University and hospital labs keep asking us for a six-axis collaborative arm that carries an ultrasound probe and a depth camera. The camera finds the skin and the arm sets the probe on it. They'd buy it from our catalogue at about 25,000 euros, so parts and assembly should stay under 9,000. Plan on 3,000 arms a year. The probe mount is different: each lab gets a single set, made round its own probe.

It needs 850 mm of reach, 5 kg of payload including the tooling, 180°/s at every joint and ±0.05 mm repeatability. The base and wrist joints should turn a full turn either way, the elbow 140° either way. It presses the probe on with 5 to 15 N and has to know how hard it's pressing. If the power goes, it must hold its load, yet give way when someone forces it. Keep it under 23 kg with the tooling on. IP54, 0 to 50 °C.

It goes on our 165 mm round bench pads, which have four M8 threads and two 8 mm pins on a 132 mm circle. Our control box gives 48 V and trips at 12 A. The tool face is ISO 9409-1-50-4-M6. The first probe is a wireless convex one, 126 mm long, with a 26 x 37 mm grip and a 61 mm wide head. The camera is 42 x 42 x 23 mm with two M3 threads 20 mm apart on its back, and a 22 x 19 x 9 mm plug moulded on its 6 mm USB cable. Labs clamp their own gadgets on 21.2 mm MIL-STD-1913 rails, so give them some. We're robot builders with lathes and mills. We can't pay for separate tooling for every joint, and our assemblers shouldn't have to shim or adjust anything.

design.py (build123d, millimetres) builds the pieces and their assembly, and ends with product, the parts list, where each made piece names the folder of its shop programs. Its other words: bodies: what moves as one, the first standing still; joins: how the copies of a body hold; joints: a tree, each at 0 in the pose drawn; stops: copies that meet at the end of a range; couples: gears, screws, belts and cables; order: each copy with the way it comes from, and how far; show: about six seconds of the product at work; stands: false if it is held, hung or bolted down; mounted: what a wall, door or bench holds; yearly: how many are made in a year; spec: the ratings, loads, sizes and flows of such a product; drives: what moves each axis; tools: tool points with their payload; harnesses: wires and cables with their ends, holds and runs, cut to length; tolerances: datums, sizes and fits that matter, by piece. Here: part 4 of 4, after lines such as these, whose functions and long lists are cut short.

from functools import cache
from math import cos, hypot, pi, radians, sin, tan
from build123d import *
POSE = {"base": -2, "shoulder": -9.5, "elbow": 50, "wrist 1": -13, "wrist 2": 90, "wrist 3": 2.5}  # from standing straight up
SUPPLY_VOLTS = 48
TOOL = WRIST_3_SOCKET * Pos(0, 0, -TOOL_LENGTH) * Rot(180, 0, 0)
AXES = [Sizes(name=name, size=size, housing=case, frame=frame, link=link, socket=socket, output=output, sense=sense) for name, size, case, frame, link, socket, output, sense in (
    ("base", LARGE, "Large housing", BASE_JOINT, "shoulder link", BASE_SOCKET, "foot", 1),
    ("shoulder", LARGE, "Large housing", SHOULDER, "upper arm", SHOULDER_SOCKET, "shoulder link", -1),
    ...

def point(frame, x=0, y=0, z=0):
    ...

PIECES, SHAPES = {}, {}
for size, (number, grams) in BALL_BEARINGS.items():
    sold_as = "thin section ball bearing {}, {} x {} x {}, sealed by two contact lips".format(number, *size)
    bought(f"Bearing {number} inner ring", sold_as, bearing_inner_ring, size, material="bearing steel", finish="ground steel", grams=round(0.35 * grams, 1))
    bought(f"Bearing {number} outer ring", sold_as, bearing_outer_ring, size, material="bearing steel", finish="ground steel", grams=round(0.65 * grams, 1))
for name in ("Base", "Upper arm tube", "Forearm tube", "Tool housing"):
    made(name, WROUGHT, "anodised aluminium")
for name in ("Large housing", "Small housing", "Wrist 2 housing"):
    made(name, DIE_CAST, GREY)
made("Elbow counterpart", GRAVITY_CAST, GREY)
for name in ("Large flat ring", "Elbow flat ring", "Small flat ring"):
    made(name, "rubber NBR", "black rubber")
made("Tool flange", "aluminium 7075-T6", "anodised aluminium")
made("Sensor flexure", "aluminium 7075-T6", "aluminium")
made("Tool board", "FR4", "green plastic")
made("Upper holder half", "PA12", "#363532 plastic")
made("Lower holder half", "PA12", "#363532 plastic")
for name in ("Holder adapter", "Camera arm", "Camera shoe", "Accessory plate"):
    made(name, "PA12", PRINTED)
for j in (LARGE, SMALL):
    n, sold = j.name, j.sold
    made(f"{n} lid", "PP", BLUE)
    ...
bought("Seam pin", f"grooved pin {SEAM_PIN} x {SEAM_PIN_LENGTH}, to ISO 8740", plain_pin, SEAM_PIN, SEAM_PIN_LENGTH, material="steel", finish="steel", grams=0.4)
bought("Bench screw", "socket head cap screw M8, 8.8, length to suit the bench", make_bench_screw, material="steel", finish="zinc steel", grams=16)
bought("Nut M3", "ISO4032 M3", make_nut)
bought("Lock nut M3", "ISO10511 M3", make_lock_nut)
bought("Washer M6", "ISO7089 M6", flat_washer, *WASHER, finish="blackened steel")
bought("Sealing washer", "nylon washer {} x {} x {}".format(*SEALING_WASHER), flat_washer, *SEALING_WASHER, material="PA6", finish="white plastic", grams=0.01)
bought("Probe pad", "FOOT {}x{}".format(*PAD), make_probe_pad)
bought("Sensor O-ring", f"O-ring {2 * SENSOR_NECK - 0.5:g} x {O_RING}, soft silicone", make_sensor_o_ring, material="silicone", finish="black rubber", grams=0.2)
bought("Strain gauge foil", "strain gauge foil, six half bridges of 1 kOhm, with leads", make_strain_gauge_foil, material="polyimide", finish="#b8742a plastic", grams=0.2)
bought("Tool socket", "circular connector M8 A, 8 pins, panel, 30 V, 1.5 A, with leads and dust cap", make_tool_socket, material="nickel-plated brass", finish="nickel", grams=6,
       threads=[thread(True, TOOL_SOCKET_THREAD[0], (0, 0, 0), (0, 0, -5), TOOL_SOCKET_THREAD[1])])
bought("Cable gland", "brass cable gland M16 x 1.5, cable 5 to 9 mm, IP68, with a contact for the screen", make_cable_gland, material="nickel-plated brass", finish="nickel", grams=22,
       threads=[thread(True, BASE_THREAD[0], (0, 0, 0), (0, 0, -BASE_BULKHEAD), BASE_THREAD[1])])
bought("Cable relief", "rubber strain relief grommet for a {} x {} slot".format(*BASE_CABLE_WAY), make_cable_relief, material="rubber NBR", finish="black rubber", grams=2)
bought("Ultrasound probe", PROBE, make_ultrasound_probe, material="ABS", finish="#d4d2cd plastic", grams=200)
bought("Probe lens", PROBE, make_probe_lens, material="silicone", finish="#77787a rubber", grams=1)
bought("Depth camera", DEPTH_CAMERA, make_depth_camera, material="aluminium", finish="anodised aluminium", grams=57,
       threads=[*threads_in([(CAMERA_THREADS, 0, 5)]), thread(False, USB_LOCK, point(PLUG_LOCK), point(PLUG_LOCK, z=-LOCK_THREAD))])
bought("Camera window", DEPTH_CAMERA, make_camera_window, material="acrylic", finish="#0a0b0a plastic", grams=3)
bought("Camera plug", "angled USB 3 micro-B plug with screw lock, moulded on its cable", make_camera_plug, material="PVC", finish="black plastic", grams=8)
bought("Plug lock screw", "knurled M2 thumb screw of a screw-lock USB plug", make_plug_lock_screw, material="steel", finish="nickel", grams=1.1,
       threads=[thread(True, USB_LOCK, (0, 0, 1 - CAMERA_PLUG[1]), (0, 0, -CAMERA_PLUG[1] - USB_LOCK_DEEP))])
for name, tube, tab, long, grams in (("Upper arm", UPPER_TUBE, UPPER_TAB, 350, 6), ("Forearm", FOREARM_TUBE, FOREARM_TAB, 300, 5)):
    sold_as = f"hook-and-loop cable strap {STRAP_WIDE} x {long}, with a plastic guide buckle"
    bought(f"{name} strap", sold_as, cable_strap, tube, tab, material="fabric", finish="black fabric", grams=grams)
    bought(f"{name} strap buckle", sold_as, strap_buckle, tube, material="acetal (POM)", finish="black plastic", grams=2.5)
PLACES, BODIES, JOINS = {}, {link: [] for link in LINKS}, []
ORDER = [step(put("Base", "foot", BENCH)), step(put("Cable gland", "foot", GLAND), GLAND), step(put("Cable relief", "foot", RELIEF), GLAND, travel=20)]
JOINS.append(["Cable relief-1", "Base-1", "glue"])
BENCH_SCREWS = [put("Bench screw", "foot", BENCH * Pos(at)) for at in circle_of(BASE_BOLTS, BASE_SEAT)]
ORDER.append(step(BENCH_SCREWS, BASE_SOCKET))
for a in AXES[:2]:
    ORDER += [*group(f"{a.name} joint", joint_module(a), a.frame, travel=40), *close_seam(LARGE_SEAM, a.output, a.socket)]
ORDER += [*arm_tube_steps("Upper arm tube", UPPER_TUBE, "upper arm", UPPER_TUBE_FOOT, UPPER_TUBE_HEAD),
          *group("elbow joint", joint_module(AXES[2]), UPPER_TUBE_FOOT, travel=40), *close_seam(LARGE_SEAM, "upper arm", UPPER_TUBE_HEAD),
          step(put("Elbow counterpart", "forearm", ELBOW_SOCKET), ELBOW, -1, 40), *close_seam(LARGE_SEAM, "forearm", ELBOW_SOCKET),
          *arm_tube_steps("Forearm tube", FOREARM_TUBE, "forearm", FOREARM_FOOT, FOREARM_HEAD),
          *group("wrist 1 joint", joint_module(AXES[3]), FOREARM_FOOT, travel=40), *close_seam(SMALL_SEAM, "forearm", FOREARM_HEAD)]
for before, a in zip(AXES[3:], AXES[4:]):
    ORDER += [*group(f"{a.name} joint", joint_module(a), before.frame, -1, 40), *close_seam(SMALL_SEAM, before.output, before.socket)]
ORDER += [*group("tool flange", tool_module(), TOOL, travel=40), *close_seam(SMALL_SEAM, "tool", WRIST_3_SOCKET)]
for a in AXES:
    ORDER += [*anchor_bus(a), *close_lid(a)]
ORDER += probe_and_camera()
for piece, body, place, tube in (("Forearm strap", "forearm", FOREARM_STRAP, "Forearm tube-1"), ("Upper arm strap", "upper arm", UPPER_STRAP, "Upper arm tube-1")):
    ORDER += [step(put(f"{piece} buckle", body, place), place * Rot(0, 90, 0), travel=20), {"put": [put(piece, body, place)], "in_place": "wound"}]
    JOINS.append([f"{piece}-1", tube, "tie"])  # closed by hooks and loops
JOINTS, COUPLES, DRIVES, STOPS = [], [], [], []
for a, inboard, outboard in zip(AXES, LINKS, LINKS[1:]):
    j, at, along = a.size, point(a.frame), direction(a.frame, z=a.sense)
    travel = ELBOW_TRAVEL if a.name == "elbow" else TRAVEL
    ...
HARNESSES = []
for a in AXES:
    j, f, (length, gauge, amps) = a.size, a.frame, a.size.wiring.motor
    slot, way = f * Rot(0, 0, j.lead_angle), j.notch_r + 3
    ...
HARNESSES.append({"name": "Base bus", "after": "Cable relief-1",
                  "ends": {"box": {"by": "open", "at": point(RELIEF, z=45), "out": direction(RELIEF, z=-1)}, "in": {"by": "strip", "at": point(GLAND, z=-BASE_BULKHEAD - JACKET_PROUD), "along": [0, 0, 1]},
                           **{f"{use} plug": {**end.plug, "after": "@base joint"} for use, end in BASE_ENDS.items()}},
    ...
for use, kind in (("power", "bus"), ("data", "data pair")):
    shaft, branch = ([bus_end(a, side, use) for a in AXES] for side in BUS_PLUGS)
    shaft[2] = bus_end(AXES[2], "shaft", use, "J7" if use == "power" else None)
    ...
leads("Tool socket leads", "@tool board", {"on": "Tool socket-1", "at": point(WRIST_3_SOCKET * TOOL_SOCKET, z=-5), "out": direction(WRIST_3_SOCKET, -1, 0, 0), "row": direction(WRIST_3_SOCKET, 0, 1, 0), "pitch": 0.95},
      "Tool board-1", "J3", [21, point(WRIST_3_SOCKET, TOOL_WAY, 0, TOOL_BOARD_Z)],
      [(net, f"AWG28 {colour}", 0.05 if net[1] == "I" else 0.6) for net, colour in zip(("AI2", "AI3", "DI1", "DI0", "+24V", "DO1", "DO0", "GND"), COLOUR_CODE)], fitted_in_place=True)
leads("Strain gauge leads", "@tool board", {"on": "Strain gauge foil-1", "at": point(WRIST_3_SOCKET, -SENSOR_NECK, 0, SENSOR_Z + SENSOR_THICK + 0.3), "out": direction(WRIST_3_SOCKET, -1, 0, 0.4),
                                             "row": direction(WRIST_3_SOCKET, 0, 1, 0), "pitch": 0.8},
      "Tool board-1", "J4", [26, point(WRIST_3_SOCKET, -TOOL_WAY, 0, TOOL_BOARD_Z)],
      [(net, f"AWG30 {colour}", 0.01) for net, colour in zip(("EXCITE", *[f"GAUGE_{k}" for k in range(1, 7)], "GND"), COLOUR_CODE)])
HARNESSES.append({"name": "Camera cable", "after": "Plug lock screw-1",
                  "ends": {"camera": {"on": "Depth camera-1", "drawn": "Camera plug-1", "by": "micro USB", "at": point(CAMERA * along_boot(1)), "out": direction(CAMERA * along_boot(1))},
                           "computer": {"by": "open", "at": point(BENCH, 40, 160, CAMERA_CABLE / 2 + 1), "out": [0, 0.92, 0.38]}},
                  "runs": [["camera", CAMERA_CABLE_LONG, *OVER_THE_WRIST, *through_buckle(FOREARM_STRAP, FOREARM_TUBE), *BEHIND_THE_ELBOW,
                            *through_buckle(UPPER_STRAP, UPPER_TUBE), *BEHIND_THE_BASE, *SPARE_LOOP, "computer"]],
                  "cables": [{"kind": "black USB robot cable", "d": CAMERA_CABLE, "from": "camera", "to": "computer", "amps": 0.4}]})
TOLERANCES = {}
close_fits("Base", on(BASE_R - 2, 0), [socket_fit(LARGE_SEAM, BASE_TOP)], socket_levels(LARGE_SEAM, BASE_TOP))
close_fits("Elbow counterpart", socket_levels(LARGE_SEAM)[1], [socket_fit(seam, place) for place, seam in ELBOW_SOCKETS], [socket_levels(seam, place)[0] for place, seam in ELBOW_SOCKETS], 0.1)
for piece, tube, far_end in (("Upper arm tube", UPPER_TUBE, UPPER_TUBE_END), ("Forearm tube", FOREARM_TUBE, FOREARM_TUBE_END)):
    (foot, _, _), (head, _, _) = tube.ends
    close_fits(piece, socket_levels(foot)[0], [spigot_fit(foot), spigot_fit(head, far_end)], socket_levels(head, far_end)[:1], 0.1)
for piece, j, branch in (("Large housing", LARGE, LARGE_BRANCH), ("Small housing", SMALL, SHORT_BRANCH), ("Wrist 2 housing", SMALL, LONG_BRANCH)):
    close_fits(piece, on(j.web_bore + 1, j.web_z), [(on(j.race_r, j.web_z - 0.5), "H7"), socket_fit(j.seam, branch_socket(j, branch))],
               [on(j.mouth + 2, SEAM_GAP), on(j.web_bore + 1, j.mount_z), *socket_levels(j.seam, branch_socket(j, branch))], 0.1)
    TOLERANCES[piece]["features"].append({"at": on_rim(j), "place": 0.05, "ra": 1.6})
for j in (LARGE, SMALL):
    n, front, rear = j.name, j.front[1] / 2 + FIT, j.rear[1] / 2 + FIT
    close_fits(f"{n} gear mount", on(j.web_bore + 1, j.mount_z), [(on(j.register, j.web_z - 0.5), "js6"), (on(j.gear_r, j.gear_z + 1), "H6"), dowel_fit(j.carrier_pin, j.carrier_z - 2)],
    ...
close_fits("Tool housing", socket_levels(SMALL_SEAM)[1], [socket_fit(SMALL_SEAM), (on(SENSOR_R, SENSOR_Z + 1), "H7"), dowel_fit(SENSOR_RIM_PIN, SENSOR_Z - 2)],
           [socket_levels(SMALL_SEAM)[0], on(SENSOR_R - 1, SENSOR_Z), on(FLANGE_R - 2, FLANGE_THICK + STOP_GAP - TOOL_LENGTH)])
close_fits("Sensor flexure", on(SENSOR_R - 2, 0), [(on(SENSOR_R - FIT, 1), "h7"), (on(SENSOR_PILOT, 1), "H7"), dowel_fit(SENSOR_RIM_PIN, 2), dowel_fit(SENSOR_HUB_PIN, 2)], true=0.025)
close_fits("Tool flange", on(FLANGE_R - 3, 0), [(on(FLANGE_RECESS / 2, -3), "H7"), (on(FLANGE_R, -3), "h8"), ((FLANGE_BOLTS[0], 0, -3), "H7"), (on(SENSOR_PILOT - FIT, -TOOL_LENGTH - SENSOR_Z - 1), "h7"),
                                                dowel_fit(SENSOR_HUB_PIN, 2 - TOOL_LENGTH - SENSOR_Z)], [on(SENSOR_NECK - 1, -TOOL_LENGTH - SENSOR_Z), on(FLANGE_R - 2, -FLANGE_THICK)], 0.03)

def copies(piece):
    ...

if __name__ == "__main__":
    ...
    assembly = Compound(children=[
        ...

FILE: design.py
        *copies("Cap screw M4x18, thread lock"),  # Cap screw M4x18, thread lock
        *copies("Cap screw M6x14, thread lock"),  # Cap screw M6x14, thread lock
        *copies("Large stator carrier"),  # Large stator carrier
        *copies("Large shaft seal"),  # Large shaft seal
        *copies("Large wave generator"),  # Large wave generator
        *copies("Large rotor sleeve"),  # Large rotor sleeve
        *copies("Large motor stator"),  # Large motor stator
        *copies("Large motor windings"),  # Large motor windings
        *copies("Large motor rotor"),  # Large motor rotor
        *copies("Bearing 6808 inner ring"),  # Bearing 6808 inner ring
        *copies("Bearing 6808 outer ring"),  # Bearing 6808 outer ring
        *copies("Bearing 6705 inner ring"),  # Bearing 6705 inner ring
        *copies("Bearing 6705 outer ring"),  # Bearing 6705 outer ring
        *copies("Large brake hub"),  # Large brake hub
        *copies("Large toothed ring"),  # Large toothed ring
        *copies("Large friction lining"),  # Large friction lining
        *copies("Large preload ring"),  # Large preload ring
        *copies("Large clutch spring"),  # Large clutch spring
        *copies("Large retaining ring"),  # Large retaining ring
        *copies("Cap screw M3x30, thread lock"),  # Cap screw M3x30, thread lock
        *copies("Dowel 2x10"),  # Dowel 2x10
        *copies("Cap screw M4x55, thread lock"),  # Cap screw M4x55, thread lock
        *copies("Countersunk screw M4x10, thread lock"),  # Countersunk screw M4x10, thread lock
        *copies("Large flat ring"),  # Large flat ring
        *copies("Upper arm tube"),  # Upper arm tube
        *copies("Elbow counterpart"),  # Elbow counterpart
        *copies("Forearm tube"),  # Forearm tube
        *copies("Elbow flat ring"),  # Elbow flat ring
        *copies("Small housing"),  # Small housing
        *copies("Small gear mount"),  # Small gear mount
        *copies("Small support plate"),  # Small support plate
        *copies("Small crossed roller outer ring"),  # Small crossed roller outer ring
        *copies("Small circular spline"),  # Small circular spline
        *copies("Small crossed roller inner ring"),  # Small crossed roller inner ring
        *copies("Small output flange"),  # Small output flange
        *copies("Small flexspline"),  # Small flexspline
        *copies("Small output shaft"),  # Small output shaft
        *copies("Small form ring"),  # Small form ring
        *copies("Small wear ring"),  # Small wear ring
        *copies("Small brake solenoid"),  # Small brake solenoid
        *copies("Small brake pin"),  # Small brake pin
        *copies("Small wave washer"),  # Small wave washer
        *copies("Small motor encoder ring"),  # Small motor encoder ring
        *copies("Small output encoder ring"),  # Small output encoder ring
        *copies("Small drive board"),  # Small drive board
        *copies("Standoff M3x15, thread lock"),  # Standoff M3x15, thread lock
        *copies("Cap screw M3x16, thread lock"),  # Cap screw M3x16, thread lock
        *copies("Cap screw M3x10, thread lock"),  # Cap screw M3x10, thread lock
        *copies("Cap screw M3x12, thread lock"),  # Cap screw M3x12, thread lock
        *copies("Cap screw M4x10, thread lock"),  # Cap screw M4x10, thread lock
        *copies("Small stator carrier"),  # Small stator carrier
        *copies("Small shaft seal"),  # Small shaft seal
        *copies("Small wave generator"),  # Small wave generator
        *copies("Small rotor sleeve"),  # Small rotor sleeve
        *copies("Small motor stator"),  # Small motor stator
        *copies("Small motor windings"),  # Small motor windings
        *copies("Small motor rotor"),  # Small motor rotor
        *copies("Bearing 6702 inner ring"),  # Bearing 6702 inner ring
        *copies("Bearing 6702 outer ring"),  # Bearing 6702 outer ring
        *copies("Small brake hub"),  # Small brake hub
        *copies("Small toothed ring"),  # Small toothed ring
        *copies("Small friction lining"),  # Small friction lining
        *copies("Small preload ring"),  # Small preload ring
        *copies("Small clutch spring"),  # Small clutch spring
        *copies("Small retaining ring"),  # Small retaining ring
        *copies("Cap screw M2x25, thread lock"),  # Cap screw M2x25, thread lock
        *copies("Cap screw M3x45, thread lock"),  # Cap screw M3x45, thread lock
        *copies("Countersunk screw M3x8, thread lock"),  # Countersunk screw M3x8, thread lock
        *copies("Small flat ring"),  # Small flat ring
        *copies("Wrist 2 housing"),  # Wrist 2 housing
        *copies("Tool housing"),  # Tool housing
        *copies("Sensor flexure"),  # Sensor flexure
        *copies("Strain gauge foil"),  # Strain gauge foil
        *copies("Sensor O-ring"),  # Sensor O-ring
        *copies("Tool flange"),  # Tool flange
        *copies("Tool board"),  # Tool board
        *copies("Nut M3"),  # Nut M3
        *copies("Tool socket"),  # Tool socket
        *copies("Cap screw M4x14, thread lock"),  # Cap screw M4x14, thread lock
        *copies("Button screw M3x5, thread lock"),  # Button screw M3x5, thread lock
        *copies("Large wire bracket"),  # Large wire bracket
        *copies("Wire grommet 4.5"),  # Wire grommet 4.5
        *copies("Button screw M3x6, nylon patch"),  # Button screw M3x6, nylon patch
        *copies("Large lid"),  # Large lid
        *copies("Large lid O-ring"),  # Large lid O-ring
        *copies("Sealing washer"),  # Sealing washer
        *copies("Wire grommet 3.5"),  # Wire grommet 3.5
        *copies("Small wire bracket"),  # Small wire bracket
        *copies("Small lid"),  # Small lid
        *copies("Small lid O-ring"),  # Small lid O-ring
        *copies("Wire grommet 3"),  # Wire grommet 3
        *copies("Holder adapter"),  # Holder adapter
        *copies("Washer M6"),  # Washer M6
        *copies("Button screw M6x12, thread lock"),  # Button screw M6x12, thread lock
        *copies("Lower holder half"),  # Lower holder half
        *copies("Upper holder half"),  # Upper holder half
        *copies("Ultrasound probe"),  # Ultrasound probe
        *copies("Probe lens"),  # Probe lens
        *copies("Probe pad"),  # Probe pad
        *copies("Cap screw M3x16, nylon patch"),  # Cap screw M3x16, nylon patch
        *copies("Cap screw M3x25, nylon patch"),  # Cap screw M3x25, nylon patch
        *copies("Depth camera"),  # Depth camera
        *copies("Camera window"),  # Camera window
        *copies("Camera plug"),  # Camera plug
        *copies("Plug lock screw"),  # Plug lock screw
        *copies("Accessory plate"),  # Accessory plate
        *copies("Button screw M3x35"),  # Button screw M3x35
        *copies("Lock nut M3"),  # Lock nut M3
        *copies("Camera arm"),  # Camera arm
        *copies("Camera shoe"),  # Camera shoe
        *copies("Forearm strap buckle"),  # Forearm strap buckle
        *copies("Forearm strap"),  # Forearm strap
        *copies("Upper arm strap buckle"),  # Upper arm strap buckle
        *copies("Upper arm strap"),  # Upper arm strap
    ])

product = {
    "name": "Six-axis collaborative robot arm with ultrasound probe and depth camera",
    "yearly": 3000,  # an estimate for the arm; the printed holder is a laboratory's single set
    "pieces": PIECES,
    "bodies": BODIES,
    "joins": JOINS,
    "joints": JOINTS,
    "stops": STOPS,
    "couples": COUPLES,
    "drives": DRIVES,
    "tools": [{"on": "Tool flange-1", "at": point(TOOL), "payload_kg": 5}],
    "harnesses": HARNESSES,
    "order": ORDER,
    "tolerances": TOLERANCES,
    "stands": False,
    "mounted": ["Base-1", *BENCH_SCREWS],
    "show": [{"move": {"base": -25, "shoulder": 25, "elbow": 30, "wrist 1": 7.5, "wrist 3": 90}, "seconds": 1.4},
             {"move": {"shoulder": 34, "elbow": 42, "wrist 1": -13.5}, "seconds": 0.7},
             {"move": {"base": 20, "wrist 3": 45}, "seconds": 1.2},
             {"move": {"wrist 2": 22}, "seconds": 0.5},
             {"move": {"wrist 2": -22}, "seconds": 0.7},
             {"move": {"wrist 1": -40, "wrist 2": 0, "wrist 3": 105}, "seconds": 0.7},
             {"move": {"base": -10, "wrist 1": -13.5, "wrist 3": 135}, "seconds": 1},
             {"move": {name: 0 for name in POSE}, "seconds": 1.4},
             {"move": {a.brake: a.size.stroke for a in AXES}, "seconds": 0.2}],
    # 20.6 kg is the arm with its 6 m cable (about 1.2 kg, not drawn); holder, probe and camera add an estimated 0.5 kg.
    "spec": {"grams": 19900, "volts": SUPPLY_VOLTS, "watts": 200, "ip": 54, "celsius": [0, 50], "mates": [["Base-1", "PCD 132"], ["Tool flange-1", "PCD 50"]]},
}
